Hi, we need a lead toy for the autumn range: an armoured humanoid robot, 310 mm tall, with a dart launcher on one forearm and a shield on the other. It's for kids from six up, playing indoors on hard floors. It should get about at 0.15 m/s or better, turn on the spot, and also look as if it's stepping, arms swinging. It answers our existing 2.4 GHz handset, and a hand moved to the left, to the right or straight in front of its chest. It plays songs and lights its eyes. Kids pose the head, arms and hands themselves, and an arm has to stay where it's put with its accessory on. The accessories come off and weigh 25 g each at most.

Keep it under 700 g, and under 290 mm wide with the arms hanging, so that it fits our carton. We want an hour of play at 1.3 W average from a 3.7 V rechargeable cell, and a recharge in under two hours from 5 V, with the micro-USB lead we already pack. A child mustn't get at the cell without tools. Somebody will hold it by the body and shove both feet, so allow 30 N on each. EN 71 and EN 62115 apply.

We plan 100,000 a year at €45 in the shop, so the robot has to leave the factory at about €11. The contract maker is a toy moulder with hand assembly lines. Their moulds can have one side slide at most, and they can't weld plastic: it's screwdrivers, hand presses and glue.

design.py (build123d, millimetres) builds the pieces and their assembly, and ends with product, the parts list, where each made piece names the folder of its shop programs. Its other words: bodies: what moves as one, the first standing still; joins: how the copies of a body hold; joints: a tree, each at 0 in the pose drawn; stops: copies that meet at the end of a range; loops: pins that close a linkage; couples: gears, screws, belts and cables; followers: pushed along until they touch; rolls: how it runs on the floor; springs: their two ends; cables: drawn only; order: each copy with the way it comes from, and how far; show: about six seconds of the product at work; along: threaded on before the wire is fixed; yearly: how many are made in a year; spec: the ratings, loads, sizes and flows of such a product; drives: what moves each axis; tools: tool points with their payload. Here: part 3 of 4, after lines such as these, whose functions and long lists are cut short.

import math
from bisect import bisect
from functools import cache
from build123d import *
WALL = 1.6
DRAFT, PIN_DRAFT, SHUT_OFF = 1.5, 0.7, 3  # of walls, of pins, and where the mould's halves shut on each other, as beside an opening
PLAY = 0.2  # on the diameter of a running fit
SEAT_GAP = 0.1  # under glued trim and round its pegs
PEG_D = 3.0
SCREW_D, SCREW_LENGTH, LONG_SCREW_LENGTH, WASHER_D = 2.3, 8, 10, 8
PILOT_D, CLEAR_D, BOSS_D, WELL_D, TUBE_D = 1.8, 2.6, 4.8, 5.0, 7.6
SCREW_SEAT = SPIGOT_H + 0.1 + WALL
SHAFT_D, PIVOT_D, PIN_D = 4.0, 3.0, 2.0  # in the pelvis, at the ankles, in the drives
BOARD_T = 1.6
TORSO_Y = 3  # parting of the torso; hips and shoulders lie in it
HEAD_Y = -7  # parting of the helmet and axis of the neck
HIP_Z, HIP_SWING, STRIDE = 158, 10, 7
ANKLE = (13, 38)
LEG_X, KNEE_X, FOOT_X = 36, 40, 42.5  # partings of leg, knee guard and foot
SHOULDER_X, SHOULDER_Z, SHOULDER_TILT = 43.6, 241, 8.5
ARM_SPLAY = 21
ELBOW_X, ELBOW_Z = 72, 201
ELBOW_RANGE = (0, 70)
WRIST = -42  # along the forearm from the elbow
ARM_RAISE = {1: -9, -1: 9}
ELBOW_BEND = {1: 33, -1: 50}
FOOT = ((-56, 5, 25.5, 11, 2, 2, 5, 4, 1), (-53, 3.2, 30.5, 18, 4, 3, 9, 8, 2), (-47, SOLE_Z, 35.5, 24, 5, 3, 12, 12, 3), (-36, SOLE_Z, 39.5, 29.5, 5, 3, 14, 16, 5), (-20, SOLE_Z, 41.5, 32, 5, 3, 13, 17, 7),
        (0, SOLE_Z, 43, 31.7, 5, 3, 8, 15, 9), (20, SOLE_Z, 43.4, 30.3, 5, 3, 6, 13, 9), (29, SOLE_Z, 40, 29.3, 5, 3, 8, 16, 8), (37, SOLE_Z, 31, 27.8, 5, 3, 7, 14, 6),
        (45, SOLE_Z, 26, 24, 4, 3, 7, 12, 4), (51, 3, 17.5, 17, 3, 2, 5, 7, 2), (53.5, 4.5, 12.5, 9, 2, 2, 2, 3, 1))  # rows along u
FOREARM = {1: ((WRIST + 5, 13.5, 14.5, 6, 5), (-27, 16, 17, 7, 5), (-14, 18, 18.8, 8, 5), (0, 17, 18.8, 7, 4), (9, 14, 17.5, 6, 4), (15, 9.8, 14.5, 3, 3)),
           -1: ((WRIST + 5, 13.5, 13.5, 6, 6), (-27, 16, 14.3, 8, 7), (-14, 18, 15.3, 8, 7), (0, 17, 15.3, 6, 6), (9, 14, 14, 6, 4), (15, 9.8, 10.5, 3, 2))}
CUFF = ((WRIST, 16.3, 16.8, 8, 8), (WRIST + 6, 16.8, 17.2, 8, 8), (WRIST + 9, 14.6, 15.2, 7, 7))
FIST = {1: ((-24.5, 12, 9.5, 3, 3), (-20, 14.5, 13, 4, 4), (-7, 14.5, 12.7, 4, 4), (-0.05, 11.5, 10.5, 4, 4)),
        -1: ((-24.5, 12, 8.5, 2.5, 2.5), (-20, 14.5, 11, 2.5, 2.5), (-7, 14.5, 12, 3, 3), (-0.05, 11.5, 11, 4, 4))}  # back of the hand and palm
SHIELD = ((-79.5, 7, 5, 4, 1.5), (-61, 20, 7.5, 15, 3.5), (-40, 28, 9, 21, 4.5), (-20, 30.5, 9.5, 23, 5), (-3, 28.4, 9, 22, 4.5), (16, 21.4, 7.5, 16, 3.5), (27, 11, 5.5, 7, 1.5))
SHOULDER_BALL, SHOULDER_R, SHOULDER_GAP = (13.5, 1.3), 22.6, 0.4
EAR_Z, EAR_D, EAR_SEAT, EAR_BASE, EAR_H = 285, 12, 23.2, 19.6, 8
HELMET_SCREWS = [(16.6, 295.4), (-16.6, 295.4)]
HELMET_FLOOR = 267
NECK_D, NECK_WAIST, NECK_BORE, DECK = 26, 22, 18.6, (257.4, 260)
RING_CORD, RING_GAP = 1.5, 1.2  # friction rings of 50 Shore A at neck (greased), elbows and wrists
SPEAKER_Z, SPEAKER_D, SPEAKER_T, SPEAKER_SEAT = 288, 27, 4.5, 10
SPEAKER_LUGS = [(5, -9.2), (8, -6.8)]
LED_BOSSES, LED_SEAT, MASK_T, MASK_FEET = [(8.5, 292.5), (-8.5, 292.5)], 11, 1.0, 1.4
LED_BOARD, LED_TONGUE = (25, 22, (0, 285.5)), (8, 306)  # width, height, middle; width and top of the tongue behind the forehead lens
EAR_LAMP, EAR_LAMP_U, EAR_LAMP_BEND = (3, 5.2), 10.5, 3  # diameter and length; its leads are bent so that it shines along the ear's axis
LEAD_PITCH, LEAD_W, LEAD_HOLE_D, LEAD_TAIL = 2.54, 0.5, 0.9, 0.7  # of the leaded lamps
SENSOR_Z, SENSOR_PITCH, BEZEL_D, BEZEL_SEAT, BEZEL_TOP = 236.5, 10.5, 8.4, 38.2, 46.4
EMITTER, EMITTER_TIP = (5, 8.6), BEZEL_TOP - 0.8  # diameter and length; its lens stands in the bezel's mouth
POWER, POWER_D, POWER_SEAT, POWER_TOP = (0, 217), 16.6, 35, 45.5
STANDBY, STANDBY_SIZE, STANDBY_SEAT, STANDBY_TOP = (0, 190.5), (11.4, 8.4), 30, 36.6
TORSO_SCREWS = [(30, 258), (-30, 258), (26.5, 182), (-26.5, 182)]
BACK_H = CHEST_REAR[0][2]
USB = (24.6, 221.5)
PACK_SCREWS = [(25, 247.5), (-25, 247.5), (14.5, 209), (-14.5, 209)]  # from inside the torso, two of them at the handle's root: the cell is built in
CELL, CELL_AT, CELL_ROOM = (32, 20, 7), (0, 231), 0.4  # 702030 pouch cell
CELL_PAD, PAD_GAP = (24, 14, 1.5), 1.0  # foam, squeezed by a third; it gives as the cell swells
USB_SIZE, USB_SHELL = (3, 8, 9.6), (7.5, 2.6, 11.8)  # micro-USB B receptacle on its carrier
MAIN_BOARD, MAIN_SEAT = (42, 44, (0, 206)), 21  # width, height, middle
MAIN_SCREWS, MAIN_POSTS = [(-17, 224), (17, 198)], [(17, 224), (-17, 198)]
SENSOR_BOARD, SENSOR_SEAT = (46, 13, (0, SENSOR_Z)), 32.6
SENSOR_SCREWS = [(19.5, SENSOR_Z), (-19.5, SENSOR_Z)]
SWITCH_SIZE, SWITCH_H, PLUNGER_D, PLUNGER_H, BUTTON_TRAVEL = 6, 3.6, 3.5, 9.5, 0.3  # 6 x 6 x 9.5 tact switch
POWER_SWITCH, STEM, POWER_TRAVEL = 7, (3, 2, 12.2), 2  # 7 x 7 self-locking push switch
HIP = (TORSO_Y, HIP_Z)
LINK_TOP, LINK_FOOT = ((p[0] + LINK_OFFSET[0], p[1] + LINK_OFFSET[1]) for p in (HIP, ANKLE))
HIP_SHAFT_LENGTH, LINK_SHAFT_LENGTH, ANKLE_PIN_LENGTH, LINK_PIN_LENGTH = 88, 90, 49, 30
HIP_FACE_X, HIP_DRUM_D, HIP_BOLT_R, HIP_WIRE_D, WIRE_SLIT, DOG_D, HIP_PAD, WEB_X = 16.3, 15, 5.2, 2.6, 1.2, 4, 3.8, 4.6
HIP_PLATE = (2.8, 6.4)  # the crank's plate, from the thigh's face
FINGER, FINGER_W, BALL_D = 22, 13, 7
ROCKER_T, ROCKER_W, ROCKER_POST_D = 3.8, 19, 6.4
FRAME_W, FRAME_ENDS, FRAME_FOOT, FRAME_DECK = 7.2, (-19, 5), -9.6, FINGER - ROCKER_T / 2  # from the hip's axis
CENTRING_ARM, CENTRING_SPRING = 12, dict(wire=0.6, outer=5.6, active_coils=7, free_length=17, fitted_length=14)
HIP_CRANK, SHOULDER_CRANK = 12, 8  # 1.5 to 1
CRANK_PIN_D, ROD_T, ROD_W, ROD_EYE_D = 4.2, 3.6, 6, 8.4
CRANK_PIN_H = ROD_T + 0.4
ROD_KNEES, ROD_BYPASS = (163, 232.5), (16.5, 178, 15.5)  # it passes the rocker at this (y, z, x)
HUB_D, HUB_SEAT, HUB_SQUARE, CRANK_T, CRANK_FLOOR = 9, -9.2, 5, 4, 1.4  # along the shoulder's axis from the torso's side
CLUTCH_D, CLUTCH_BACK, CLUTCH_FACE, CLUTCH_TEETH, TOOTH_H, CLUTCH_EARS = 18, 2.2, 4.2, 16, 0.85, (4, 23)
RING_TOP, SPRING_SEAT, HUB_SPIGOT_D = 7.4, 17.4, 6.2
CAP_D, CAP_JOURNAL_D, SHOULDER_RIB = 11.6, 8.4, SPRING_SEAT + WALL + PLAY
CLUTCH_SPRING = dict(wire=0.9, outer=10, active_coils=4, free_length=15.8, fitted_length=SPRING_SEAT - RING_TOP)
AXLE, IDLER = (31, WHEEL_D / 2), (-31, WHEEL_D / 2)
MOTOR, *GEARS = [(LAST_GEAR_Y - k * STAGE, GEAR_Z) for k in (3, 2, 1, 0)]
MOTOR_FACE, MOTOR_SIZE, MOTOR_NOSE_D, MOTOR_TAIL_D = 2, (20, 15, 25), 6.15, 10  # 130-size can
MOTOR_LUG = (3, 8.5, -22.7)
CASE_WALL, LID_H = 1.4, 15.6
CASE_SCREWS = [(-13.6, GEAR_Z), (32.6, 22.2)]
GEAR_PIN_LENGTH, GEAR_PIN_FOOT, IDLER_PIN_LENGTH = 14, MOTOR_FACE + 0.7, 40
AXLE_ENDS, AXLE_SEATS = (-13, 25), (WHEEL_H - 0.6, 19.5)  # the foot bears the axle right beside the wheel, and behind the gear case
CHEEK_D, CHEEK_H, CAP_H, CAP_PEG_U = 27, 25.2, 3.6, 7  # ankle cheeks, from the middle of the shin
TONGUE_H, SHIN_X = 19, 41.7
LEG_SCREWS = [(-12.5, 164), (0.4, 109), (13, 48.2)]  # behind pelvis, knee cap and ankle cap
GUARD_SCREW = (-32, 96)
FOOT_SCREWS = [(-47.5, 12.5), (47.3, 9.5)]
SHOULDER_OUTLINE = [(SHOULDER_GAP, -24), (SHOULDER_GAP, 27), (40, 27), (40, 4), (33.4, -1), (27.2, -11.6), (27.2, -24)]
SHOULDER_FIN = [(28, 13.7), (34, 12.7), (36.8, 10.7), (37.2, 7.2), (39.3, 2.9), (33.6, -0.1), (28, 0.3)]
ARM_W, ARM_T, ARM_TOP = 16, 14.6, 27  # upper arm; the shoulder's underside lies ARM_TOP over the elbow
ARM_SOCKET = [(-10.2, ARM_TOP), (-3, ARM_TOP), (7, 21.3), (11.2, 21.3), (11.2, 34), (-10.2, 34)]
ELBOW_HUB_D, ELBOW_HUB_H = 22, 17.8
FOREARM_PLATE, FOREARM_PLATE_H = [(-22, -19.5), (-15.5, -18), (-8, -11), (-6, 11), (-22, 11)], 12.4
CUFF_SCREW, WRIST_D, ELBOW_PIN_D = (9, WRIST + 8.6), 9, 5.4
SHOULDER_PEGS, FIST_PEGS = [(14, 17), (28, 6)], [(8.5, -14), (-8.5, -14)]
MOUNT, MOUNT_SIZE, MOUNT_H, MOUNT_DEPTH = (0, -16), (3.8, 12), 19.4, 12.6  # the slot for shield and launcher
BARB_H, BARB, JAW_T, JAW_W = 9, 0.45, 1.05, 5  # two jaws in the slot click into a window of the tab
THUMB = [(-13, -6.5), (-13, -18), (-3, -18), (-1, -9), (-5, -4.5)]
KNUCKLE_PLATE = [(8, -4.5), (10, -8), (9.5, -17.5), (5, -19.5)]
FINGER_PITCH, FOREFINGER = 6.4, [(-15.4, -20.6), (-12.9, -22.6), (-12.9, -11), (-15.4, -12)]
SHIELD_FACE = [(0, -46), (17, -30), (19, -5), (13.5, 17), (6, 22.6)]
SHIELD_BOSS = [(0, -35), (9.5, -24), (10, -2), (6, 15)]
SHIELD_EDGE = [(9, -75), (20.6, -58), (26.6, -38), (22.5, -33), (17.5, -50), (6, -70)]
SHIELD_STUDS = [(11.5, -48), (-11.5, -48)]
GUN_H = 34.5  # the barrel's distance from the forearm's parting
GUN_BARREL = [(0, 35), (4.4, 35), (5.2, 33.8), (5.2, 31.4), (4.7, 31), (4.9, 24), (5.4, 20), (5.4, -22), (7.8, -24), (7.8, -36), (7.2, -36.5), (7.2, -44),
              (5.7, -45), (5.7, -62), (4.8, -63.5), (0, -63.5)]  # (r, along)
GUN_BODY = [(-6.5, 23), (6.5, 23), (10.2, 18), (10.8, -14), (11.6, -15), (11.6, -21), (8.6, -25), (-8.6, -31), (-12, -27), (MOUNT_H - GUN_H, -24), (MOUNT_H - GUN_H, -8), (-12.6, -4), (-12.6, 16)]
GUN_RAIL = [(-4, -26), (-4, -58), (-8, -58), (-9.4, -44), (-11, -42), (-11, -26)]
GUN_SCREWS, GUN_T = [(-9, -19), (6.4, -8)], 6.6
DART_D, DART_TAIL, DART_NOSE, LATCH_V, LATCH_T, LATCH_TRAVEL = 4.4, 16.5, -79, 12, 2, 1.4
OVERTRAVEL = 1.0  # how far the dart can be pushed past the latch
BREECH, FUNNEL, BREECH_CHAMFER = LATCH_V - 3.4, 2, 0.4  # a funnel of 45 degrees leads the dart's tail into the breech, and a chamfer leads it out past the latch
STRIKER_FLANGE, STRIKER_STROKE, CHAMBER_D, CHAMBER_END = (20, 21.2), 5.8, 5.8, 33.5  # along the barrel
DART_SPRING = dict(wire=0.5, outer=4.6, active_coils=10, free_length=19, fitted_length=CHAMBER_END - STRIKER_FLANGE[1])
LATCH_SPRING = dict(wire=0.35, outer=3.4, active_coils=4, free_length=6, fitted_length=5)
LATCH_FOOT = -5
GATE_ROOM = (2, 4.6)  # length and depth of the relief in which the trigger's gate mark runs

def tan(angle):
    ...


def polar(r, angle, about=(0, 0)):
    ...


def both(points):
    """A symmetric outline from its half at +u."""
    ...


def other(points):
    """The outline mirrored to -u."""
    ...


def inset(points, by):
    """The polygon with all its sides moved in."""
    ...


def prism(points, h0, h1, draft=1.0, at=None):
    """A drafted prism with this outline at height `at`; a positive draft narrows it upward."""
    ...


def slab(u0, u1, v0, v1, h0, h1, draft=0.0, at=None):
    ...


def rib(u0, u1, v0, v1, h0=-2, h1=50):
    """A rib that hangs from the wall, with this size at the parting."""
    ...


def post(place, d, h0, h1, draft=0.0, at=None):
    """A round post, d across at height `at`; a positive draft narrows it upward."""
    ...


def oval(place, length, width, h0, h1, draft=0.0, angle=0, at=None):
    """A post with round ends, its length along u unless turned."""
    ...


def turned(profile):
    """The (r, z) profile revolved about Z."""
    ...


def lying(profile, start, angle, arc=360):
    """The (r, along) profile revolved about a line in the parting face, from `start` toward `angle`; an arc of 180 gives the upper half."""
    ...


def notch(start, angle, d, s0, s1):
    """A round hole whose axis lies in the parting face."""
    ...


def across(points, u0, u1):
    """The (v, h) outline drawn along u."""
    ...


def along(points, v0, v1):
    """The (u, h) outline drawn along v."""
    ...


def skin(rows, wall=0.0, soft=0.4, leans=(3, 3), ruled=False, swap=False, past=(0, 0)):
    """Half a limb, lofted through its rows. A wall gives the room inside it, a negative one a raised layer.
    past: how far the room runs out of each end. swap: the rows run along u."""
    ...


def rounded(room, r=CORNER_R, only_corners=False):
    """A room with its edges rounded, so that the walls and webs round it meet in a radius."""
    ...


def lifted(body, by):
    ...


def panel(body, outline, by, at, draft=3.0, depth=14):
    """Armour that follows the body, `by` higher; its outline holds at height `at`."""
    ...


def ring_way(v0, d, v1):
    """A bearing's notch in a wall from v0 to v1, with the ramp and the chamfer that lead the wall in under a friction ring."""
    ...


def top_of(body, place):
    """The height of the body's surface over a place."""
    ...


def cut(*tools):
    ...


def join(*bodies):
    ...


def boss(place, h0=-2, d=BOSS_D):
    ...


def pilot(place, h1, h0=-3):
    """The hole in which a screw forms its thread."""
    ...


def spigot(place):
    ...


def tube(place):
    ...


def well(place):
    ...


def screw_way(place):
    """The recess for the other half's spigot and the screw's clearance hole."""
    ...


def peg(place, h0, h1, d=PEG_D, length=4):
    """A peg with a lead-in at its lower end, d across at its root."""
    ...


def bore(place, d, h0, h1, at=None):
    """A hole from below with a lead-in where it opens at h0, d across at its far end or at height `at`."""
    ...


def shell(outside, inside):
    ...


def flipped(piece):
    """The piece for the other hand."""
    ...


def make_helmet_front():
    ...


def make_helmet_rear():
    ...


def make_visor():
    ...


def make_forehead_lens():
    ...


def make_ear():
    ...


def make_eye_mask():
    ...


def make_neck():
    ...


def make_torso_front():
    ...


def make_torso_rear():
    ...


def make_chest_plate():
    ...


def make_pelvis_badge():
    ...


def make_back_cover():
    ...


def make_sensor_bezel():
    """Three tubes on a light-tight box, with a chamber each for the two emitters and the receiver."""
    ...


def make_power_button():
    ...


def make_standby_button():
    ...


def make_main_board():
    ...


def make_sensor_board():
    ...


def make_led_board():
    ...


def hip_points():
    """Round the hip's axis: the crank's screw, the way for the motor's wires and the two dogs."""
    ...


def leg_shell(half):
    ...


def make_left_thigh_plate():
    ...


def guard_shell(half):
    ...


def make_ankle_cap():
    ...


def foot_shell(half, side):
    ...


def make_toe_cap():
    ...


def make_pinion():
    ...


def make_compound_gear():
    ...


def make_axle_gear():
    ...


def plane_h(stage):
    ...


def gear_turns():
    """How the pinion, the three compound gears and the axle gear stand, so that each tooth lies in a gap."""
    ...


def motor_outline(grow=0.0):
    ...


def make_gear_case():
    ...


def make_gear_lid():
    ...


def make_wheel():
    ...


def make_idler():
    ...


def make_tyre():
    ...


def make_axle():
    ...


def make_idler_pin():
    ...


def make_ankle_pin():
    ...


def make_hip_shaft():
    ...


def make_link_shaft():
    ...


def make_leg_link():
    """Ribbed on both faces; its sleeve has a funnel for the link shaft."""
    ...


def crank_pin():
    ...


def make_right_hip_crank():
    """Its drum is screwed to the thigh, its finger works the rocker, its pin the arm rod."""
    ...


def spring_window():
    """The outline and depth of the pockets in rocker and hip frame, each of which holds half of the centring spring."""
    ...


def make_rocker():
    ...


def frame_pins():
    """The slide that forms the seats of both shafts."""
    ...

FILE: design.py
def make_hip_frame():
    """It holds both shafts, the rocker and its spring, so that the legs go into the torso as one group."""
    (window, depth), w, (front, back) = spring_window(), FRAME_W / 2, FRAME_ENDS
    parting, tray = FRAME_DECK - WALL, FRAME_DECK - depth - 1.5
    outline = both([(w - 1, front), (w, front + 1), (w, back)])
    with BuildPart() as frame:
        join(prism(outline, FRAME_FOOT, parting, -0.6, parting), prism(outline, parting, FRAME_DECK))
        join(prism(inset(window, -WALL), tray, parting, -1, parting), prism(inset(window, -WALL), parting, FRAME_DECK))
        join(turned([(0, 0), (ROCKER_POST_D / 2, 0), (ROCKER_POST_D / 2, ROCKER_T - 0.1), (ROCKER_POST_D / 2 - 0.3, ROCKER_T + PLAY), (0, ROCKER_T + PLAY)]).moved(Pos(0, 0, FRAME_DECK)))
        cut(slab(-1.8, 1.8, front + 1.8, back - 1.8, FRAME_FOOT - 1, tray, 0.6, FRAME_FOOT), slab(-1.5, 1.5, -6, back - 2.1, tray - 1, FRAME_DECK - depth - 0.1, 1))
        cut(across([(front - 1, FRAME_FOOT + 4), (front - 1, FRAME_FOOT - 1), (front + 4, FRAME_FOOT - 1)], -5, 5))
        cut(prism(window, FRAME_DECK - depth, FRAME_DECK + 1, -1, FRAME_DECK - 1), post((0, 0), PILOT_D, tray, FRAME_DECK + 9), frame_pins())
    return frame.part


def rod_eyes():
    """The arm rod's two eyes as (y, z, x)."""
    out = HUB_SEAT - CRANK_T - CRANK_PIN_H / 2
    x, z = polar(out, SHOULDER_TILT, (SHOULDER_X, SHOULDER_Z))
    return (HIP[0] + HIP_CRANK, HIP_Z, HIP_FACE_X - HIP_PLATE[1] - CRANK_PIN_H / 2), (TORSO_Y - SHOULDER_CRANK, z, x)


def rod_line():
    """The rod's middle as (z, x): out past the rocker, up through the chest, square to the shoulder's axis."""
    low, high = rod_eyes()
    return [(low[1] - 8, low[2]), (ROD_KNEES[0], low[2]), ROD_BYPASS[1:], *((z, high[2] - (z - high[1]) * tan(SHOULDER_TILT)) for z in (ROD_KNEES[1], high[1] + 8))]


@cache
def make_left_arm_rod():
    """Its eyes flare both ways, so that they can rock on their pins."""
    low, high = rod_eyes()
    line, knee, r = rod_line(), ROD_BYPASS[:2], (CRANK_PIN_D + PLAY) / 2
    with BuildPart() as arm_rod:
        with BuildSketch():
            for a, b in ((low, knee), (knee, high)):
                SlotCenterPoint(((a[0] + b[0]) / 2, (a[1] + b[1]) / 2), b[:2], ROD_W)
            with Locations(low[:2], high[:2]):
                Circle(ROD_EYE_D / 2)
        extrude(amount=40)
        add(across([*((z, x + ROD_T / 2) for z, x in line), *((z, x - ROD_T / 2) for z, x in reversed(line))], -20, 30), mode=Mode.INTERSECT)
        cut(*(Pos(*eye) * turned([(0, -3), (r + 3 * tan(flare), -3), (r, 0), (r + 3 * tan(flare), 3), (0, 3)]) for eye, flare in ((low, 3), (high, SHOULDER_TILT + 1))))
    return arm_rod.part


def clutch_teeth(face, way, turn=0):
    """Radial V teeth that stand on a face."""
    r0, r1, half = CLUTCH_D / 2 - 3.2, CLUTCH_D / 2 - 0.3, tan(180 / CLUTCH_TEETH) * 0.9
    tooth = Solid.make_loft([Wire.make_polygon([(r, -r * half, face), (r, r * half, face), (r, r * half * 0.1, face + way * TOOTH_H), (r, -r * half * 0.1, face + way * TOOTH_H)]) for r in (r0, r1)], ruled=True)
    return [Rot(0, 0, turn + k * 360 / CLUTCH_TEETH) * tooth for k in range(CLUTCH_TEETH)]


def make_shoulder_hub():
    r, spigot_r = HUB_D / 2, HUB_SPIGOT_D / 2
    with BuildPart() as hub:
        with BuildSketch(Plane.XZ):
            Polygon((0, HUB_SEAT), (r - 0.12, HUB_SEAT), (r, CLUTCH_BACK), (CLUTCH_D / 2, CLUTCH_BACK), (CLUTCH_D / 2, CLUTCH_FACE), (spigot_r, CLUTCH_FACE), (spigot_r - 0.13, SPRING_SEAT - 0.3),
                    (spigot_r - 0.45, SPRING_SEAT), (0, SPRING_SEAT), align=None)
        revolve(axis=Axis.Z)
        with Locations((0, 0, HUB_SEAT)):
            Box(HUB_SQUARE, HUB_SQUARE, CRANK_T - CRANK_FLOOR, align=(Align.CENTER, Align.CENTER, Align.MAX))
        chamfer(hub.edges().group_by(Axis.Z)[0], 0.3)
        join(*clutch_teeth(CLUTCH_FACE, 1))
        cut(post((0, 0), PILOT_D, HUB_SEAT - CRANK_T, CLUTCH_BACK, 0.55, HUB_SEAT + 1), post((0, 0), PILOT_D, CLUTCH_BACK, SPRING_SEAT + 1, -0.55, SPRING_SEAT - 3))
    return hub.part


def make_clutch_ring():
    """Its two ears slide in the shoulder's ribs, far enough apart not to jam."""
    face = CLUTCH_FACE + TOOTH_H + 0.02
    with BuildPart() as ring:
        with BuildSketch(Plane.XY.offset(face)):
            Circle(CLUTCH_D / 2)
            RectangleRounded(*CLUTCH_EARS, 0.5)
        extrude(amount=RING_TOP - face)
        join(post((0, 0), 8, RING_TOP, RING_TOP + 2), *clutch_teeth(face, -1, 180 / CLUTCH_TEETH + ARM_RAISE[1]))
        cut(post((0, 0), HUB_SPIGOT_D + PLAY, 0, 12))
    return ring.part


def make_spring_cap():
    """Screwed to the hub, it squeezes the clutch spring before the shoulder closes round it, and is the arm's outer journal."""
    r, journal, end = CAP_D / 2, CAP_JOURNAL_D / 2, 2 * WALL + 0.3
    with BuildPart() as cap:
        with BuildSketch(Plane.XZ):
            Polygon((CLEAR_D / 2, 0), (HUB_SPIGOT_D / 2 - 0.05, 0), (HUB_SPIGOT_D / 2, -1.6), (3.9, -1.6), (4, 0), (r, 0), (r, WALL), (journal, WALL), (journal, end - 0.3), (journal - 0.3, end),
                    (WELL_D / 2 + 0.05, end), (WELL_D / 2, WALL), (CLEAR_D / 2, WALL), align=None)
        revolve(axis=Axis.Z)
    return cap.part


def make_shoulder_crank():
    """Its square socket is blind, and the screw's whole head bears on the floor."""
    with BuildPart() as crank:
        with BuildSketch():
            Circle(5.2)
            SlotCenterPoint((SHOULDER_CRANK / 2, 0), (SHOULDER_CRANK, 0), 6.6)
        extrude(amount=-CRANK_T)
        with BuildSketch():
            Rectangle(HUB_SQUARE + 0.1, HUB_SQUARE + 0.1)
        extrude(amount=CRANK_FLOOR - CRANK_T, mode=Mode.SUBTRACT)
        join(Pos(SHOULDER_CRANK, 0, -CRANK_T) * Rot(180, 0, 0) * crank_pin())
        cut(post((0, 0), CLEAR_D, -9, 1), post((SHOULDER_CRANK, 0), PILOT_D, -9, 1))
    return crank.part


def coil(spring):
    with BuildPart() as tube_:
        with BuildSketch():
            Circle(spring["outer"] / 2)
            Circle(spring["outer"] / 2 - spring["wire"], mode=Mode.SUBTRACT)
        extrude(amount=spring["fitted_length"])
    return tube_.part


def make_clutch_spring():
    return coil(CLUTCH_SPRING)


def make_centring_spring():
    return coil(CENTRING_SPRING)


def make_dart_spring():
    return coil(DART_SPRING)


def make_latch_spring():
    return coil(LATCH_SPRING)

# ================================================================ arms (half: 1 the outer, -1 the inner)
def arm_in_shoulder():
    """Where the elbow lies in the shoulder's own outline; +v then points up the upper arm."""
    elbow = Vector(ELBOW_X - SHOULDER_X, ELBOW_Z - SHOULDER_Z).rotate(Axis.Z, -SHOULDER_TILT)
    return Pos(elbow) * Rot(0, 0, ARM_SPLAY - SHOULDER_TILT)


def shoulder(wall=0.0):
    ball = Pos(*SHOULDER_BALL) * Rot(0, 0, 180) * Solid.make_sphere(SHOULDER_R - wall, angle1=-3 * bool(wall))
    return ball & prism(inset(SHOULDER_OUTLINE, wall), -2, 25, 0.6, 0)


@cache
def shoulder_outside(pegs):
    with BuildPart() as body:
        join(shoulder())
        join(prism(SHOULDER_FIN, 0, 7.5, 8), prism(inset(SHOULDER_FIN, -0.7), 0, 2.2, 8))
        join(arm_in_shoulder() * prism(ARM_SOCKET, 0, 11, 2))
        join(*(arm_in_shoulder() * slab(9, 12.2, v, v + 1.5, 0, 6.5, 3) for v in (22.8, 25.3, 27.8)))
        if pegs:
            join(*(peg(p, -3.5, 1) for p in SHOULDER_PEGS))
    return body.part


@cache
def shoulder_inside(pegs):
    guide, arm, flange = CLUTCH_D / 2 + 0.5, arm_in_shoulder(), ARM_TOP + WALL
    step, end, low = RING_TOP + 5, SHOULDER_RIB + 1.3, -guide - 4.5  # the box steps down to the arm's socket and shares its wall
    box = rib(-1, end, -guide - 1.3, guide + 1.3) + rib(step, end, low - 1.3, 0)  # guides the clutch ring and bears the spring cap
    box -= slab(-3, SHOULDER_RIB, -guide, guide, -3, 51, 0.6, 0) + slab(step + 1.3, SHOULDER_RIB, low, 0, -3, 51, 0.6, 0)
    with BuildPart() as body:
        join(rounded(shoulder(WALL) - box))
        join(prism(inset(SHOULDER_FIN, WALL), -1.5, 5.8, 8, 0))
        cut(arm * rib(-10.2, 14, ARM_TOP - 9, flange + 3.4), *(boss(p, d=4.2 if pegs else 5.6) for p in SHOULDER_PEGS))
        join(notch((0, 0), 0, HUB_D + PLAY, -1, 3), notch((0, 0), 0, CAP_JOURNAL_D + PLAY, SHOULDER_RIB - 1, SHOULDER_RIB + 2),
             slab(CLUTCH_FACE + 0.5, RING_TOP + TOOTH_H + 0.15, -guide - 2, guide + 2, -2.4, CLUTCH_EARS[0] / 2 + 0.05, 1, CLUTCH_EARS[0] / 2))
        join(arm * slab(-ARM_T / 2 - 0.1, ARM_T / 2 + 0.1, ARM_TOP - 10, flange + 1, -2.5, ARM_W / 2 + 0.1, 0.6, ARM_W / 2),
             arm * slab(-ARM_T / 2 - 1.3, ARM_T / 2 + 1.3, flange, flange + 2, -2.6, ARM_W / 2 + 1.4, 0.6, ARM_W / 2))
        if not pegs:
            join(*(bore(p, PEG_D + 2 * SEAT_GAP, 0, top_of(shoulder(WALL), p) - 1, 1) for p in SHOULDER_PEGS))
    return body.part


def make_shoulder_with_pegs():
    return shell(shoulder_outside(True), shoulder_inside(True))


def make_shoulder_with_holes():
    return flipped(shell(shoulder_outside(False), shoulder_inside(False)))


def upper_arm_core():
    return Rot(90, 0, 0) * slab(WALL - ARM_W / 2, ARM_W / 2 - WALL, WALL + 0.3 - ARM_T / 2, ARM_T / 2 - WALL - 0.3, -ARM_TOP - 30, 4, 0.6, -ARM_TOP)


def make_upper_arm():
    w, t, flange = ARM_W / 2, ARM_T / 2, ARM_TOP + WALL
    with BuildPart() as arm:
        with BuildSketch():
            Circle(w)
            Rectangle(ARM_W, flange + 1, align=(Align.CENTER, Align.MIN))
        extrude(amount=t, both=True, taper=1)
        add(along(both([(w - 2, -t - 1), (w + 1, 2 - t), (w + 1, t - 2), (w - 2, t + 1)]), -10, 30), mode=Mode.INTERSECT)
        with BuildSketch():
            with Locations((0, flange + 1)):
                Rectangle(ARM_W + 2.4, 1.9)
        extrude(amount=t + 1.1, both=True, taper=0.6)
        cut(upper_arm_core(), post((0, 0), ELBOW_PIN_D + PLAY, -9, 9))
    return arm.part


def forearm(half, wall=0.0):
    return skin(FOREARM[half], wall, 0.35, past=(bool(wall), 0))


def cuff(wall=0.0):
    return skin(CUFF, wall, 0.7, (6, 6), True)


def elbow_pin(top, d=ELBOW_PIN_D):
    """It stands in the outer half, passes through the upper arm and is screwed to the inner half."""
    return peg((0, 0), -ARM_T / 2 - 0.75, top, d, ARM_T)


def jaws(top):
    """The mount's two jaws; `top` is their outline over the barb."""
    face = MOUNT_SIZE[0] / 2
    tip = face - PLAY / 2 - BARB
    one = along([(tip, BARB_H - 0.15), (face - 0.05, BARB_H - 0.65), (face + JAW_T, BARB_H - 0.65), *top, (tip, BARB_H + 0.1)], -4, 4) & slab(-9, 9, -JAW_W / 2, JAW_W / 2, 0, 25, -SHUT_OFF, BARB_H)
    return [Pos(*MOUNT) * jaw for jaw in (one, one.mirror(Plane.YZ))]


def mount_window():
    """The window in a tab, as heights from the forearm's pad, and half its width."""
    return BARB_H - 0.6 - MOUNT_H, BARB_H + 1.6 - MOUNT_H, JAW_W / 2 + 0.4


@cache
def forearm_outside(half):
    r, h, face, pin, (wide, long) = ELBOW_HUB_D / 2, ELBOW_HUB_H, ARM_T / 2 + 0.05, elbow_pin(0.5), (size / 2 for size in MOUNT_SIZE)
    with BuildPart() as body:
        join(forearm(half))
        join(cuff(), forearm(half, -1.0) & prism(FOREARM_PLATE, 0, FOREARM_PLATE_H, 3))
        if half > 0:
            join(slab(-7, 7, -25, -6, 16.6, MOUNT_H, 12, MOUNT_H), spigot(CUFF_SCREW), pin)
            cut(post((0, 0), 5, face + RING_GAP + 2, 25, -0.6), (Pos(*MOUNT) * slab(-wide, wide, -long, long, BARB_H, 25, -0.6)).cut(*jaws([(wide + JAW_T, BARB_H + 2.4)])))
        else:
            join(turned([(0, 10), (r + 0.3, 10), (r, h - 1.8), (8, h), (6.4, h), (5.6, h - 0.8), (0, h - 0.8)]))
            cut(well(CUFF_SCREW), post((0, 0), WELL_D, face + 0.8 + WALL, 25, -0.6))
    return body.part


@cache
def forearm_inside(half):
    face, (wide, long), reach = ARM_T / 2 + 0.05, (size / 2 for size in MOUNT_SIZE), ARM_W / 2
    first, last = ELBOW_RANGE  # the slot's ends stop the upper arm
    slot = [polar(reach, first), polar(30, first + 90, polar(reach, first)), polar(32, 90 + last / 2), polar(30, last + 90, polar(-reach, last)), polar(-reach, last)]
    with BuildPart() as body:
        join(forearm(half, WALL))
        join(cuff(WALL))
        join(prism(slot, -1.5, face + 0.3, 1, 0), *ring_way(WRIST, WRIST_D + PLAY, WRIST + WALL))
        if half > 0:
            room = slab(-wide - 2.9, wide + 2.9, -long - 1, long + 1, 0, 30, 0.6, BARB_H) & slab(-9, 9, 1 - long, long - 1, -1, 31, SHUT_OFF, BARB_H)
            cut(boss((0, 0), face + RING_GAP - 0.1, 9.2), elbow_pin(12, ELBOW_PIN_D - 0.02), boss(CUFF_SCREW),
                Pos(*MOUNT) * (rib(-wide - 4.2, wide + 4.2, -long - 1.9, long + 1.9, BARB_H - 1) - room))  # a closed box round the jaws
            join(pilot(CUFF_SCREW, top_of(forearm(half, WALL), CUFF_SCREW) - 0.6), post((0, 0), PILOT_D, -10, face, PIN_DRAFT, -5))
            join(Pos(*MOUNT) * slab(-wide, wide, -long, long, 5, BARB_H, 8, BARB_H))
            cut(*jaws([(wide + JAW_T + 0.12, MOUNT_H), (0.5, MOUNT_H), (0.5, BARB_H + 0.1)]))
        else:
            cut(boss((0, 0), face, 9), tube(CUFF_SCREW))
            join(screw_way(CUFF_SCREW), post((0, 0), ELBOW_PIN_D - 0.25, 5, face + 0.8), post((0, 0), CLEAR_D, 5, 12))
    return body.part


@cache
def forearm_shell(half):
    return shell(forearm_outside(half), forearm_inside(half))


def fist(half, wall=0.0):
    return skin(FIST[half], wall, 0, (1, 1), True)


@cache
def fist_outside(half):
    flange, tip, r = WALL + RING_GAP - 0.05, FIST[half][0][0], WRIST_D / 2
    with BuildPart() as body:
        join(fist(half))
        join(lying([(0, -1), (r, -1), (r, flange), (r + 2, flange + 0.1), (r + 2, flange + 1.3), (0, flange + 1.5)], (0, 0), 90, 180))
        if half > 0:
            join(prism(both(KNUCKLE_PLATE), 10.6, 14.3, 20, 13) & lifted(fist(half), 2.4), *(peg(p, -3.5, 1) for p in FIST_PEGS))
        else:
            join(prism(THUMB, 9, 15.6, 7, 12), prism(FOREFINGER, 0, 9, 1.5))
        for u in (-FINGER_PITCH, 0, FINGER_PITCH):
            cut(across([(tip + 0.8, -1), (tip + 1.1, 8), (tip + 4.6, FIST[half][1][2] - 0.7), (tip + 5.6, 16), (tip - 2, 16), (tip - 2, -1)], -1, 1).moved(Pos(u, 0))
                & slab(u - 0.55, u + 0.55, tip - 3, tip + 7, -2, 17, -0.8))  # between the fingers
    return body.part


@cache
def fist_inside(half):
    with BuildPart() as body:
        join(rounded(fist(half, WALL + 0.3)))
        if half < 0:
            join(prism(inset(THUMB, 1.9), 5, 13.8, 7, 12))
        cut(*(boss(p, d=4.2 if half > 0 else 5.6) for p in FIST_PEGS))
        join(notch((0, 0), 90, WRIST_D - 3.2, -4, 2.45))
        if half < 0:
            join(*(bore(p, PEG_D + 2 * SEAT_GAP, 0, 8.5, 1) for p in FIST_PEGS))
    return body.part


@cache
def fist_shell(half):
    return shell(fist_outside(half), fist_inside(half))


def shield(wall=0.0):
    return skin(SHIELD, wall, 0.25, (8, 8))


def shield_slide():
    """It forms the window in the tab."""
    low, high, half = mount_window()
    return Pos(*MOUNT) * Rot(0, 90, 0) * slab(-high, -low, -half, half, -3, 45, -0.6, 0)


@cache
def shield_outside():
    (wide, long), tip = (size / 2 for size in MOUNT_SIZE), 0.7 - MOUNT_DEPTH
    with BuildPart() as body:
        join(shield())
        join(panel(shield(), both(SHIELD_FACE), 0.9, 9, 12, 5), *(panel(shield(), edge, 0.8, 6, 12, 4) for edge in (SHIELD_EDGE, other(SHIELD_EDGE))))
        join(panel(shield(), both(SHIELD_BOSS), 1.8, 11, 20, 4))
        join(*(post(p, 4.6, 6.4, 9.2, 15, 8) for p in SHIELD_STUDS))
        cut(*(post(p, 2, 8.5, 10, -10) for p in SHIELD_STUDS))
        join(Pos(*MOUNT) * (slab(-wide, wide, -long, long, -MOUNT_DEPTH, 0.5, -0.6, 0) & slab(0.1 - wide, wide - 0.1, 0.1 - long, long - 0.1, -MOUNT_DEPTH - 1, 1, -35, tip)))
        cut(shield_slide())
    return body.part


@cache
def shield_inside():
    wide, long = (size / 2 + 0.05 for size in MOUNT_SIZE)
    ribs = [rib(-35, 35, MOUNT[1] + v - 0.6, MOUNT[1] + v + 0.6) for v in (-long + 1, long - 1)]
    with BuildPart() as body:
        join(rounded(shield(WALL) - ribs), panel(shield(WALL), inset(both(SHIELD_BOSS), 1.5), 1.8, 9, 20, 4) - ribs)
        cut(Pos(*MOUNT) * rib(-wide, wide, -long, long))
    return body.part


def make_shield():
    return shell(shield_outside(), shield_inside())


@cache
def launcher_outside(nuts):
    (wide, long), (low, high, half), foot = (size - PLAY for size in MOUNT_SIZE), mount_window(), Pos(MOUNT_H - GUN_H, MOUNT[1])
    with BuildPart() as body:
        join(lying(GUN_BARREL, (0, 0), 90, 180))
        join(prism(GUN_BODY, 0, GUN_T, 8), prism(GUN_RAIL, 0, 3.2, 5))
        join(oval((0, 2), 16, 9, GUN_T - 0.5, GUN_T + 1.6, 15, 90), slab(-11, -6.5, -11, 8, GUN_T - 0.5, GUN_T + 0.8, 10), slab(-3, 7, -22, -13, GUN_T - 0.5, GUN_T + 1, 10))
        cut(oval((0, 2), 10.5, 4.4, GUN_T + 0.9, GUN_T + 3, -10, 90), *(slab(u - 1, u + 1, -34.5, -28, 6.6, 9, -5) for u in (-2, 2)))
        if nuts:
            tab = along([(1.4, 0), (1 - MOUNT_DEPTH, 0), (-MOUNT_DEPTH, 0), (-MOUNT_DEPTH, wide - 0.9), (1 - MOUNT_DEPTH, wide), (1.4, wide)], -9, 9) & slab(-20, 5, -long / 2, long / 2, 0, 9, 0.6)
            join(foot * (tab - slab(low, high, -half, half, -1, 9, -0.6, 0)), *(spigot(p) for p in GUN_SCREWS))
        else:
            cut(*(well(p) for p in GUN_SCREWS))
    return body.part


@cache
def launcher_inside(nuts):
    r, gap, spring_seat = DART_D / 2 + 0.2, LATCH_T / 2 + 0.15, LATCH_FOOT - LATCH_SPRING["fitted_length"]
    stop, mouth, slot = STRIKER_FLANGE[0] - STRIKER_STROKE - 0.05, BREECH - FUNNEL, LATCH_V - gap
    breech = [(r, mouth - 0.2), (r + FUNNEL + 0.2, mouth - 0.2), (r, BREECH), (r, slot - BREECH_CHAMFER), (r + BREECH_CHAMFER + 0.2, slot + 0.2), (r, slot + 0.2)]
    room = prism(inset(GUN_BODY, WALL), -1, GUN_T - WALL, 8, 0)
    with BuildPart() as body:
        join(rounded(room, only_corners=True))
        cut(rib(-15, 15, BREECH, 25) + rib(-r - FUNNEL - 1, r + FUNNEL + 1, mouth, LATCH_V), *(boss(p) if nuts else tube(p) for p in GUN_SCREWS))
        if nuts:
            cut(*(rib(-16, -4, MOUNT[1] + v - 0.6, MOUNT[1] + v + 0.6) for v in (-4, 5)))  # behind the tab
        join(lying([(0, -65), (r, -65), (r, -52), (3.4, -50), (3.4, -43), (5, -42), (5, -26), (r, -23), *breech,
                    (r, stop), (CHAMBER_D / 2, stop + 0.03), (CHAMBER_D / 2, CHAMBER_END), (0, CHAMBER_END)], (0, 0), 90))
        join(slab(LATCH_FOOT - LATCH_TRAVEL - 0.05, 8.1, LATCH_V - gap, LATCH_V + gap, -1.5, 4, 0.6, 3), slab(6.3, 13, LATCH_V - 3.7, LATCH_V + 3.7, -1.6, 1.7),
             notch((0, LATCH_V), 0, LATCH_SPRING["outer"] + 0.4, spring_seat, LATCH_FOOT + 1))
        join(slab(LATCH_FOOT - LATCH_TRAVEL, LATCH_FOOT + GATE_ROOM[0], LATCH_V - gap + 0.05, LATCH_V + gap - 0.05, 3, GATE_ROOM[1], 0.6))
        join(*(slab(u0, u1, 16.9, 19.6, -1.5, GUN_T - 2, 2, 0) & room for u0, u1 in ((-9, -4.2), (4.2, 6.2))))  # the breech is cored out inside the body's wall
        if nuts:  # ramps at the springs' seats
            join(across([(CHAMBER_END - 0.4, -1), (CHAMBER_END + 0.6, -1), (CHAMBER_END + 0.58, 0), (CHAMBER_END - 0.4, 1.2)], -2.5, 2.5),
                 along([(spring_seat + 0.4, -1.2), (spring_seat - 0.6, -1.2), (spring_seat - 0.58, 0), (spring_seat + 0.4, 1.1)], LATCH_V - 1.6, LATCH_V + 1.6))
        join(*(pilot(p, GUN_T - 0.9) if nuts else screw_way(p) for p in GUN_SCREWS))
    return body.part


def make_launcher_rear():
    return shell(launcher_outside(False), launcher_inside(False))


def make_launcher_front():
    return flipped(shell(launcher_outside(True), launcher_inside(True)))


def make_trigger():
    """It slides across the barrel; the edge of its window stands in the dart's groove."""
    hook = 0.7 - DART_D / 2
    with BuildPart() as trigger:
        with BuildSketch():
            Polygon((LATCH_FOOT, -3.8), (8, -3.8), (8, 3.8), (LATCH_FOOT, 3.8), align=None)
            with Locations((hook + 2.7, 0)):
                RectangleRounded(5.4, DART_D + 0.4, 1.6, mode=Mode.SUBTRACT)
        extrude(amount=LATCH_T / 2, both=True)
        join(along([(7.9, -3.5), (19, -2.2), (19, 2.2), (7.9, 3.5)], -1.5, 1.5))
    return trigger.part


def make_striker():
    """It stays in the barrel when the dart leaves; its tail guides the spring."""
    (front, back), r, end = STRIKER_FLANGE, CHAMBER_D / 2 - PLAY / 2, CHAMBER_END - OVERTRAVEL
    with BuildPart() as striker:
        with BuildSketch():
            Polygon((0, DART_TAIL), (1.3, DART_TAIL), (1.3, front), (r, front), (r, back), (1.6, back), (1.6, end - 0.5), (1.1, end), (0, end), align=None)
        revolve(axis=Axis.Y)
    return striker.part


def make_dart():
    r, gap, heel = DART_D / 2, LATCH_T / 2 + 0.05, GUN_BARREL[-1][1] - OVERTRAVEL
    with BuildPart() as dart:
        with BuildSketch():
            Polygon((0, DART_NOSE + 3), (r, DART_NOSE + 3), (r, LATCH_V - gap - OVERTRAVEL - 1), (r - 0.8, LATCH_V - gap - OVERTRAVEL), (r - 0.8, LATCH_V + gap), (r, LATCH_V + gap), (r, DART_TAIL - 2.4),
                    (0.9, DART_TAIL), (0, DART_TAIL), align=None)
        revolve(axis=Axis.Y)
        head = lying([(0, DART_NOSE), (2.2, DART_NOSE + 0.5), (3.9, DART_NOSE + 2.4), (4.7, DART_NOSE + 6), (4.2, DART_NOSE + 10), (3, DART_NOSE + 12), (4.2, DART_NOSE + 13),
                      (4.2, heel - 0.2), (0, heel)], (0, 0), 90)
        join(head.cut(*(slab(a * 1.1, a * 6, DART_NOSE + 3.4, DART_NOSE + 11.2, b * 1.1, b * 6) for a in (1, -1) for b in (1, -1))))
    return dart.part


# ================================================================ left and right pieces
def make_left_leg_outer():
    return leg_shell(1)


def make_left_leg_inner():
    return flipped(leg_shell(-1))


def make_right_leg_outer():
    return flipped(leg_shell(1))


def make_right_leg_inner():
    return leg_shell(-1)


def make_left_knee_guard_outer():
    return guard_shell(1)


def make_left_knee_guard_inner():
    return flipped(guard_shell(-1))


def make_right_knee_guard_outer():
    return flipped(guard_shell(1))


def make_right_knee_guard_inner():
    return guard_shell(-1)


def make_left_foot_outer():
    return foot_shell(1, 1)


def make_left_foot_inner():
    return flipped(foot_shell(-1, 1))


def make_right_foot_outer():
    return flipped(foot_shell(1, -1))


def make_right_foot_inner():
    return foot_shell(-1, -1)


def make_left_forearm_outer():
    return forearm_shell(1)


def make_left_forearm_inner():
    return flipped(forearm_shell(-1))


def make_right_forearm_outer():
    return flipped(forearm_shell(1))


def make_right_forearm_inner():
    return forearm_shell(-1)


def make_left_fist_back():
    return fist_shell(1)


def make_left_fist_palm():
    return flipped(fist_shell(-1))


def make_right_fist_back():
    return flipped(fist_shell(1))


def make_right_fist_palm():
    return fist_shell(-1)


def make_right_thigh_plate():
    return flipped(make_left_thigh_plate())


def make_right_arm_rod():
    return flipped(make_left_arm_rod())


def make_left_hip_crank():
    return flipped(make_right_hip_crank())


# ================================================================ bought parts
def make_screw(length=SCREW_LENGTH, head=4.4):
    r, collar = SCREW_D / 2, 0.7 if head > 5 else 1.1
    return turned([(0, -length), (0.25, -length), (r, 1.84 - length), (r, 0), (head / 2, 0), (head / 2, collar), *([(2.1, collar)] if head > 5 else []), (1.45, 1.9), (0, 1.9)])


def make_dowel(d, length):
    edge = d / 10
    return turned([(0, 0), (d / 2 - edge, 0), (d / 2, edge), (d / 2, length - edge), (d / 2 - edge, length), (0, length)])


def make_o_ring(bore_d):
    return Solid.make_torus((bore_d + RING_CORD) / 2, RING_CORD / 2)


def make_motor_can():
    length, (u, v, h) = MOTOR_SIZE[2], MOTOR_LUG
    with BuildPart() as can:
        extrude(motor_outline(), length, (0, 0, -1))
        fillet(can.edges().filter_by_position(Axis.Z, 1 - length, 1), 0.8)  # the can is deep-drawn
        join(post((0, 0), MOTOR_NOSE_D, 0, 1.6), post((0, 0), MOTOR_TAIL_D, -length - 2, -length), *(slab(k * u - 0.8, k * u + 0.8, v - 1.5, v + 0.7, h - 0.3, h) for k in (-1, 1)))
        cut(post((0, 0), PIN_D + 0.05, -length, 2), post((0, 0), 12.6, 4 - length, -3))
    return can.part


def make_motor_rotor():
    with BuildPart() as rotor:
        join(post((0, 0), PIN_D, 0.1 - MOTOR_SIZE[2], 8), post((0, 0), 12, 4.1 - MOTOR_SIZE[2], -3.1))
    return rotor.part


def make_cell():
    with BuildPart() as cell:
        Box(*CELL, align=(Align.CENTER, Align.CENTER, Align.MIN))
        fillet(cell.edges().filter_by(Axis.X), 1.2)
    return cell.part


def make_cell_pad():
    with BuildPart() as pad:
        Box(*CELL_PAD, align=(Align.CENTER, Align.CENTER, Align.MAX))
    return pad.part


def lamp(d, length):
    """A leaded lamp's flange, body and lens."""
    r = d / 2
    with BuildPart() as body:
        with BuildSketch(Plane.XZ):
            with BuildLine():
                Polyline((0, length), (0, 0), (r + 0.4, 0), (r + 0.4, 1), (r, 1), (r, length - r))
                RadiusArc((r, length - r), (0, length), -r)
            make_face()
        revolve(axis=Axis.Z)
    return body.part


def leads(u0, u1, h0, h1):
    return [slab(u0, u1, v - LEAD_W / 2, v + LEAD_W / 2, h0, h1) for v in (-LEAD_PITCH / 2, LEAD_PITCH / 2)]


def make_emitter():
    with BuildPart() as emitter:
        join(lamp(*EMITTER), *leads(-LEAD_W / 2, LEAD_W / 2, EMITTER[1] - EMITTER_TIP + SENSOR_SEAT - BOARD_T - LEAD_TAIL, 0))
    return emitter.part


def make_ear_lamp():
    with BuildPart() as ear_lamp:
        join(lamp(*EAR_LAMP), *leads(-LEAD_W / 2, LEAD_W / 2, -EAR_LAMP_BEND, 0), *leads(-LED_FACE - BOARD_T - LEAD_TAIL, LEAD_W / 2, -EAR_LAMP_BEND - LEAD_W / 2, LEAD_W / 2 - EAR_LAMP_BEND))
    return ear_lamp.part


def make_speaker():
    r = SPEAKER_D / 2
    with BuildPart() as speaker:
        join(turned([(0, -SPEAKER_T), (7.5, -SPEAKER_T), (7.5, -2.6), (r, -2), (r, 0), (r - 1.5, 0), (5, -1.2), (0, -0.6)]))
        join(*(post(p, 2.2, -3, -2) for p in SPEAKER_LUGS))
    return speaker.part


def make_usb_socket():
    with BuildPart() as socket:
        Box(*USB_SIZE, align=(Align.CENTER, Align.CENTER, Align.MIN))
        join(oval((0, 0), *USB_SHELL[:2], USB_SIZE[2], USB_SHELL[2], angle=90))
        cut(oval((0, 0), 6.9, 1.85, USB_SHELL[2] - 4.5, USB_SHELL[2] + 1, angle=90))  # takes a micro-USB B plug
    return socket.part


def make_switch_body():
    with BuildPart() as switch:
        Box(SWITCH_SIZE, SWITCH_SIZE, SWITCH_H, align=(Align.CENTER, Align.CENTER, Align.MIN))
        cut(post((0, 0), PLUNGER_D + 0.1, 1, SWITCH_H), post((0, 0), 4.8, 1, 2 + BUTTON_TRAVEL))
    return switch.part


def make_power_switch():
    with BuildPart() as switch:
        Box(POWER_SWITCH, POWER_SWITCH, POWER_SWITCH, align=(Align.CENTER, Align.CENTER, Align.MIN))
        cut(slab(-2.45, 2.45, -2.45, 2.45, 1, 4 + POWER_TRAVEL), slab(-STEM[0] / 2 - 0.05, STEM[0] / 2 + 0.05, -STEM[1] / 2 - 0.05, STEM[1] / 2 + 0.05, 1, POWER_SWITCH))
    return switch.part


def make_power_switch_stem():
    with BuildPart() as stem:
        join(slab(-2.4, 2.4, -2.4, 2.4, 1 + POWER_TRAVEL, 4 + POWER_TRAVEL), slab(-STEM[0] / 2, STEM[0] / 2, -STEM[1] / 2, STEM[1] / 2, 4, STEM[2]))
    return stem.part


def make_switch_plunger():
    return turned([(0, 1 + BUTTON_TRAVEL), (2.3, 1 + BUTTON_TRAVEL), (2.3, 2 + BUTTON_TRAVEL), (PLUNGER_D / 2, 2 + BUTTON_TRAVEL), (PLUNGER_D / 2, PLUNGER_H), (0, PLUNGER_H)])


# ================================================================ places
OVER = Rot(0, 180, 0)  # turns a half over onto the other side of its parting


def frontal(y):
    """Outline in x and z, height toward the front."""
    return Pos(0, y, 0) * Rot(90, 0, 0)


def sagittal(x):
    """Outline in y and z, height toward the left."""
    return Location(Plane((x, 0, 0), (0, 1, 0), (1, 0, 0)))


def hub_at(side):
    """Z runs out along the shoulder's axis, Y up."""
    return Pos(side * SHOULDER_X, TORSO_Y, SHOULDER_Z) * Rot(0, -side * SHOULDER_TILT, 0) * Location(Plane((0, 0, 0), (0, side, 0), (side, 0, 0)))


def raised(side):
    return hub_at(side) * Rot(0, 0, -side * ARM_RAISE[side]) * hub_at(side).inverse()


def shoulder_at(side):
    return raised(side) * hub_at(side) * Rot(0, -90, 0)


def elbow_at(side):
    return raised(side) * Pos(side * ELBOW_X, TORSO_Y, ELBOW_Z) * Rot(0, -side * ARM_SPLAY, 0) * sagittal(0)


def forearm_at(side):
    return elbow_at(side) * Rot(0, 0, -ELBOW_BEND[side])


def half_at(place, side, half):
    """The outer (1) or inner (-1) half of a left (1) or right (-1) limb."""
    return place if side * half > 0 else place * OVER


FRONT, REAR = frontal(TORSO_Y), frontal(TORSO_Y) * OVER
FACE, SKULL = frontal(HEAD_Y), frontal(HEAD_Y) * OVER
PACK = REAR * Pos(0, 0, BACK_H)
GUN = forearm_at(-1) * Pos((MOUNT_SIZE[0] - PLAY) / 2, 0, -GUN_H) * Rot(0, 90, 0)
MAIN = FRONT * Pos(*MAIN_BOARD[2], MAIN_SEAT) * OVER
SENSORS = FRONT * Pos(*SENSOR_BOARD[2], SENSOR_SEAT - BOARD_T)
LED_FACE = LED_SEAT - MASK_T - MASK_FEET - BOARD_T
LEDS = FACE * Pos(*LED_BOARD[2], LED_FACE)
FRAME = Pos(0, *HIP)
CENTRING = FRAME * Pos(-CENTRING_SPRING["fitted_length"] / 2, -CENTRING_ARM, FRAME_DECK) * Rot(0, 90, 0)
FORWARD, BACK, LEFT, RIGHT, UP = (0, -1, 0), (0, 1, 0), (1, 0, 0), (-1, 0, 0), (0, 0, 1)
SIDES, HALVES = (1, -1), ((1, 1), (1, -1), (-1, 1), (-1, -1))


def on_half(place, side, half, spot, h):
    """A place on that half, with Z pointing out of it."""
    return half_at(place * Pos(*spot), side, half) * Pos(0, 0, h)


def leg_at(side):
    return sagittal(side * LEG_X)


def guard_at(side):
    return sagittal(side * KNEE_X)


def foot_at(side):
    return sagittal(side * FOOT_X)


def fist_at(side):
    return forearm_at(side) * Pos(0, WRIST)


def crank_at(side, spot=HIP, h=0):
    return on_half(sagittal(side * HIP_FACE_X), side, -1, spot, h)


def link_at(side):
    """Y runs up the link, Z toward the pelvis."""
    lean = math.degrees(math.atan2(ANKLE[0] - HIP[0], HIP[1] - ANKLE[1]))
    return half_at(foot_at(side) * Pos(*LINK_FOOT) * Rot(0, 0, lean), side, -1)


def shoulder_crank_at(side):
    return hub_at(side) * Pos(0, 0, HUB_SEAT) * Rot(0, 0, 90 + 90 * side)


def gear_at(side, k):
    """0: the motor's pinion, 1 to 3: the compound gears, 4: the axle gear."""
    return foot_at(side) * Pos(*[MOTOR, *GEARS, AXLE][k], plane_h(max(k - 1, 0))) * Rot(0, 0, gear_turns()[k])


SCREWS = {
    "helmet": [SKULL * Pos(*p, SCREW_SEAT) for p in HELMET_SCREWS],
    "torso": [REAR * Pos(*p, SCREW_SEAT) for p in TORSO_SCREWS],
    "pack": [PACK * Pos(*p, -SCREW_SEAT) * OVER for p in PACK_SCREWS],
    **{("leg", s): [on_half(leg_at(s), s, -1, p, SCREW_SEAT) for p in LEG_SCREWS] for s in SIDES},
    **{("guard", s): [on_half(guard_at(s), s, -1, GUARD_SCREW, SCREW_SEAT)] for s in SIDES},
    **{("foot", s): [on_half(foot_at(s), s, -1, p, SCREW_SEAT) for p in FOOT_SCREWS] for s in SIDES},
    **{("case", s): [foot_at(s) * Pos(*p, LID_H + CASE_WALL) for p in CASE_SCREWS] for s in SIDES},
    **{("forearm", s): [on_half(forearm_at(s), s, -1, p, h) for p, h in ((CUFF_SCREW, SCREW_SEAT), ((0, 0), ARM_T / 2 + 0.85 + WALL))] for s in SIDES},
    "main": [FRONT * Pos(*p, MAIN_SEAT - BOARD_T) * OVER for p in MAIN_SCREWS],
    "sensors": [FRONT * Pos(*p, SENSOR_SEAT - BOARD_T) * OVER for p in SENSOR_SCREWS],
    "launcher": [GUN * Pos(*p, SCREW_SEAT) for p in GUN_SCREWS],
    **{("hub", s): [shoulder_crank_at(s) * Pos(0, 0, -CRANK_T) * OVER] for s in SIDES},
    **{("cap", s): [hub_at(s) * Pos(0, 0, SPRING_SEAT + WALL)] for s in SIDES},
}
LONG_SCREWS = {"lamps": [FACE * Pos(*p, LED_FACE) * OVER for p in LED_BOSSES], **{("crank", s): [crank_at(s, hip_points()[0], -HIP_PAD) * OVER] for s in SIDES}}


if __name__ == "__main__":
    screw, long_screw, emitter, ear_lamp = make_screw(), make_screw(LONG_SCREW_LENGTH), make_emitter(), make_ear_lamp()
    ear, ankle_cap, toe_cap, upper_arm, leg_link = make_ear(), make_ankle_cap(), make_toe_cap(), make_upper_arm(), make_leg_link()
    pegged, drilled = make_shoulder_with_pegs(), make_shoulder_with_holes()

    hub, clutch_ring, shoulder_crank, clutch_spring, spring_cap = make_shoulder_hub(), make_clutch_ring(), make_shoulder_crank(), make_clutch_spring(), make_spring_cap()
    case, lid, pinion, gear, axle_gear, axle = make_gear_case(), make_gear_lid(), make_pinion(), make_compound_gear(), make_axle_gear(), make_axle()
    wheel, tyre, idler, can, rotor = make_wheel(), make_tyre(), make_idler(), make_motor_can(), make_motor_rotor()
    gear_pin, link_pin, idler_pin, ankle_pin = make_dowel(PIN_D, GEAR_PIN_LENGTH), make_dowel(PIVOT_D, LINK_PIN_LENGTH), make_idler_pin(), make_ankle_pin()
    elbow_ring, wrist_ring = make_o_ring(5.5), make_o_ring(WRIST_D)
    assembly = Compound(children=[
        FRONT * make_torso_front(),  # Torso front-1
        REAR * make_torso_rear(),  # Torso rear-1
        PACK * make_back_cover(),  # Back cover-1
        FRONT * make_chest_plate(),  # Chest plate-1
        FRONT * make_pelvis_badge(),  # Pelvis badge-1
        FRONT * Pos(0, SENSOR_Z, SENSOR_SEAT) * make_sensor_bezel(),  # Sensor bezel-1
        *[FRONT * Pos(s * SENSOR_PITCH, SENSOR_Z, EMITTER_TIP - EMITTER[1]) * emitter for s in SIDES],  # Emitter
        FRONT * Pos(*POWER, MAIN_SEAT) * make_power_button(),  # Power button-1
        FRONT * Pos(*STANDBY, MAIN_SEAT) * make_standby_button(),  # Standby button-1
        FRONT * Pos(*POWER, MAIN_SEAT) * make_power_switch(),  # Power switch-1
        FRONT * Pos(*POWER, MAIN_SEAT) * make_power_switch_stem(),  # Power switch stem-1
        FRONT * Pos(*STANDBY, MAIN_SEAT) * make_switch_body(),  # Tact switch-1
        FRONT * Pos(*STANDBY, MAIN_SEAT) * make_switch_plunger(),  # Switch plunger-1
        MAIN * make_main_board(),  # Main board-1
        SENSORS * make_sensor_board(),  # Sensor board-1
        PACK * Pos(*CELL_AT, PAD_GAP) * make_cell(),  # Cell-1
        PACK * Pos(*CELL_AT, PAD_GAP) * make_cell_pad(),  # Cell pad-1
        PACK * Pos(*USB) * make_usb_socket(),  # Charging socket-1
        Pos(0, HEAD_Y, DECK[1]) * Rot(90, 0, 0) * make_neck(),  # Neck-1
        Pos(0, HEAD_Y, HELMET_FLOOR + WALL + RING_GAP / 2) * make_o_ring(NECK_WAIST),  # Neck ring-1
        FACE * make_helmet_front(),  # Helmet front-1
        SKULL * make_helmet_rear(),  # Helmet rear-1
        FACE * make_visor(),  # Visor-1
        FACE * make_forehead_lens(),  # Forehead lens-1
        *[Pos(s * (EAR_BASE + 0.05), HEAD_Y, EAR_Z) * Rot(0, 90 * s, 0) * ear for s in SIDES],  # Ear
        FACE * Pos(0, 0, LED_SEAT - MASK_T) * make_eye_mask(),  # Eye mask-1
        LEDS * make_led_board(),  # LED board-1
        *[Location(Plane((s * (EAR_LAMP_U + EAR_LAMP_BEND), HEAD_Y, EAR_Z), BACK, (s, 0, 0))) * ear_lamp for s in SIDES],  # Ear lamp
        SKULL * Pos(0, SPEAKER_Z, SPEAKER_SEAT) * make_speaker(),  # Speaker-1
        sagittal(0) * Pos(*HIP) * make_hip_shaft(),  # Hip shaft-1
        sagittal(0) * Pos(*LINK_TOP) * make_link_shaft(),  # Link shaft-1
        FRAME * make_hip_frame(),  # Hip frame-1
        FRAME * Pos(0, 0, FINGER) * make_rocker(),  # Rocker-1
        CENTRING * make_centring_spring(),  # Centring spring-1
        crank_at(1) * make_left_hip_crank(),  # Left hip crank-1
        crank_at(-1) * make_right_hip_crank(),  # Right hip crank-1
        sagittal(0) * make_left_arm_rod(),  # Left arm rod-1
        sagittal(0) * OVER * make_right_arm_rod(),  # Right arm rod-1
        leg_at(1) * make_left_leg_outer(),  # Left leg outer-1
        leg_at(1) * OVER * make_left_leg_inner(),  # Left leg inner-1
        leg_at(-1) * OVER * make_right_leg_outer(),  # Right leg outer-1
        leg_at(-1) * make_right_leg_inner(),  # Right leg inner-1
        leg_at(1) * make_left_thigh_plate(),  # Left thigh plate-1
        leg_at(-1) * OVER * make_right_thigh_plate(),  # Right thigh plate-1
        guard_at(1) * make_left_knee_guard_outer(),  # Left knee guard outer-1
        guard_at(1) * OVER * make_left_knee_guard_inner(),  # Left knee guard inner-1
        guard_at(-1) * OVER * make_right_knee_guard_outer(),  # Right knee guard outer-1
        guard_at(-1) * make_right_knee_guard_inner(),  # Right knee guard inner-1
        *[on_half(sagittal(s * SHIN_X), s, half, ANKLE, CHEEK_H) * ankle_cap for s, half in HALVES],  # Ankle cap
        *[link_at(s) * leg_link for s in SIDES],  # Leg link
        *[sagittal(s * SHIN_X) * Pos(*ANKLE) * ankle_pin for s in SIDES],  # Ankle pin
        *[foot_at(s) * Pos(*LINK_FOOT, -LINK_PIN_LENGTH / 2) * link_pin for s in SIDES],  # Link pin
        foot_at(1) * make_left_foot_outer(),  # Left foot outer-1
        foot_at(1) * OVER * make_left_foot_inner(),  # Left foot inner-1
        foot_at(-1) * OVER * make_right_foot_outer(),  # Right foot outer-1
        foot_at(-1) * make_right_foot_inner(),  # Right foot inner-1
        *[Pos(s * FOOT_X, 0, 0) * frontal(FOOT[0][0]) * toe_cap for s in SIDES],  # Toe cap
        *[foot_at(s) * case for s in SIDES],  # Gear case
        *[foot_at(s) * lid for s in SIDES],  # Gear lid
        *[foot_at(s) * Pos(*MOTOR, MOTOR_FACE) * can for s in SIDES],  # Motor
        *[foot_at(s) * Pos(*MOTOR, MOTOR_FACE) * rotor for s in SIDES],  # Motor rotor
        *[gear_at(s, 0) * pinion for s in SIDES],  # Pinion
        *[gear_at(s, k) * gear for s in SIDES for k in (1, 2, 3)],  # Compound gear
        *[foot_at(s) * Pos(*p, GEAR_PIN_FOOT) * gear_pin for s in SIDES for p in GEARS],  # Gear pin
        *[gear_at(s, 4) * axle_gear for s in SIDES],  # Axle gear
        *[foot_at(s) * Pos(*AXLE, sum(AXLE_ENDS) / 2) * axle for s in SIDES],  # Axle
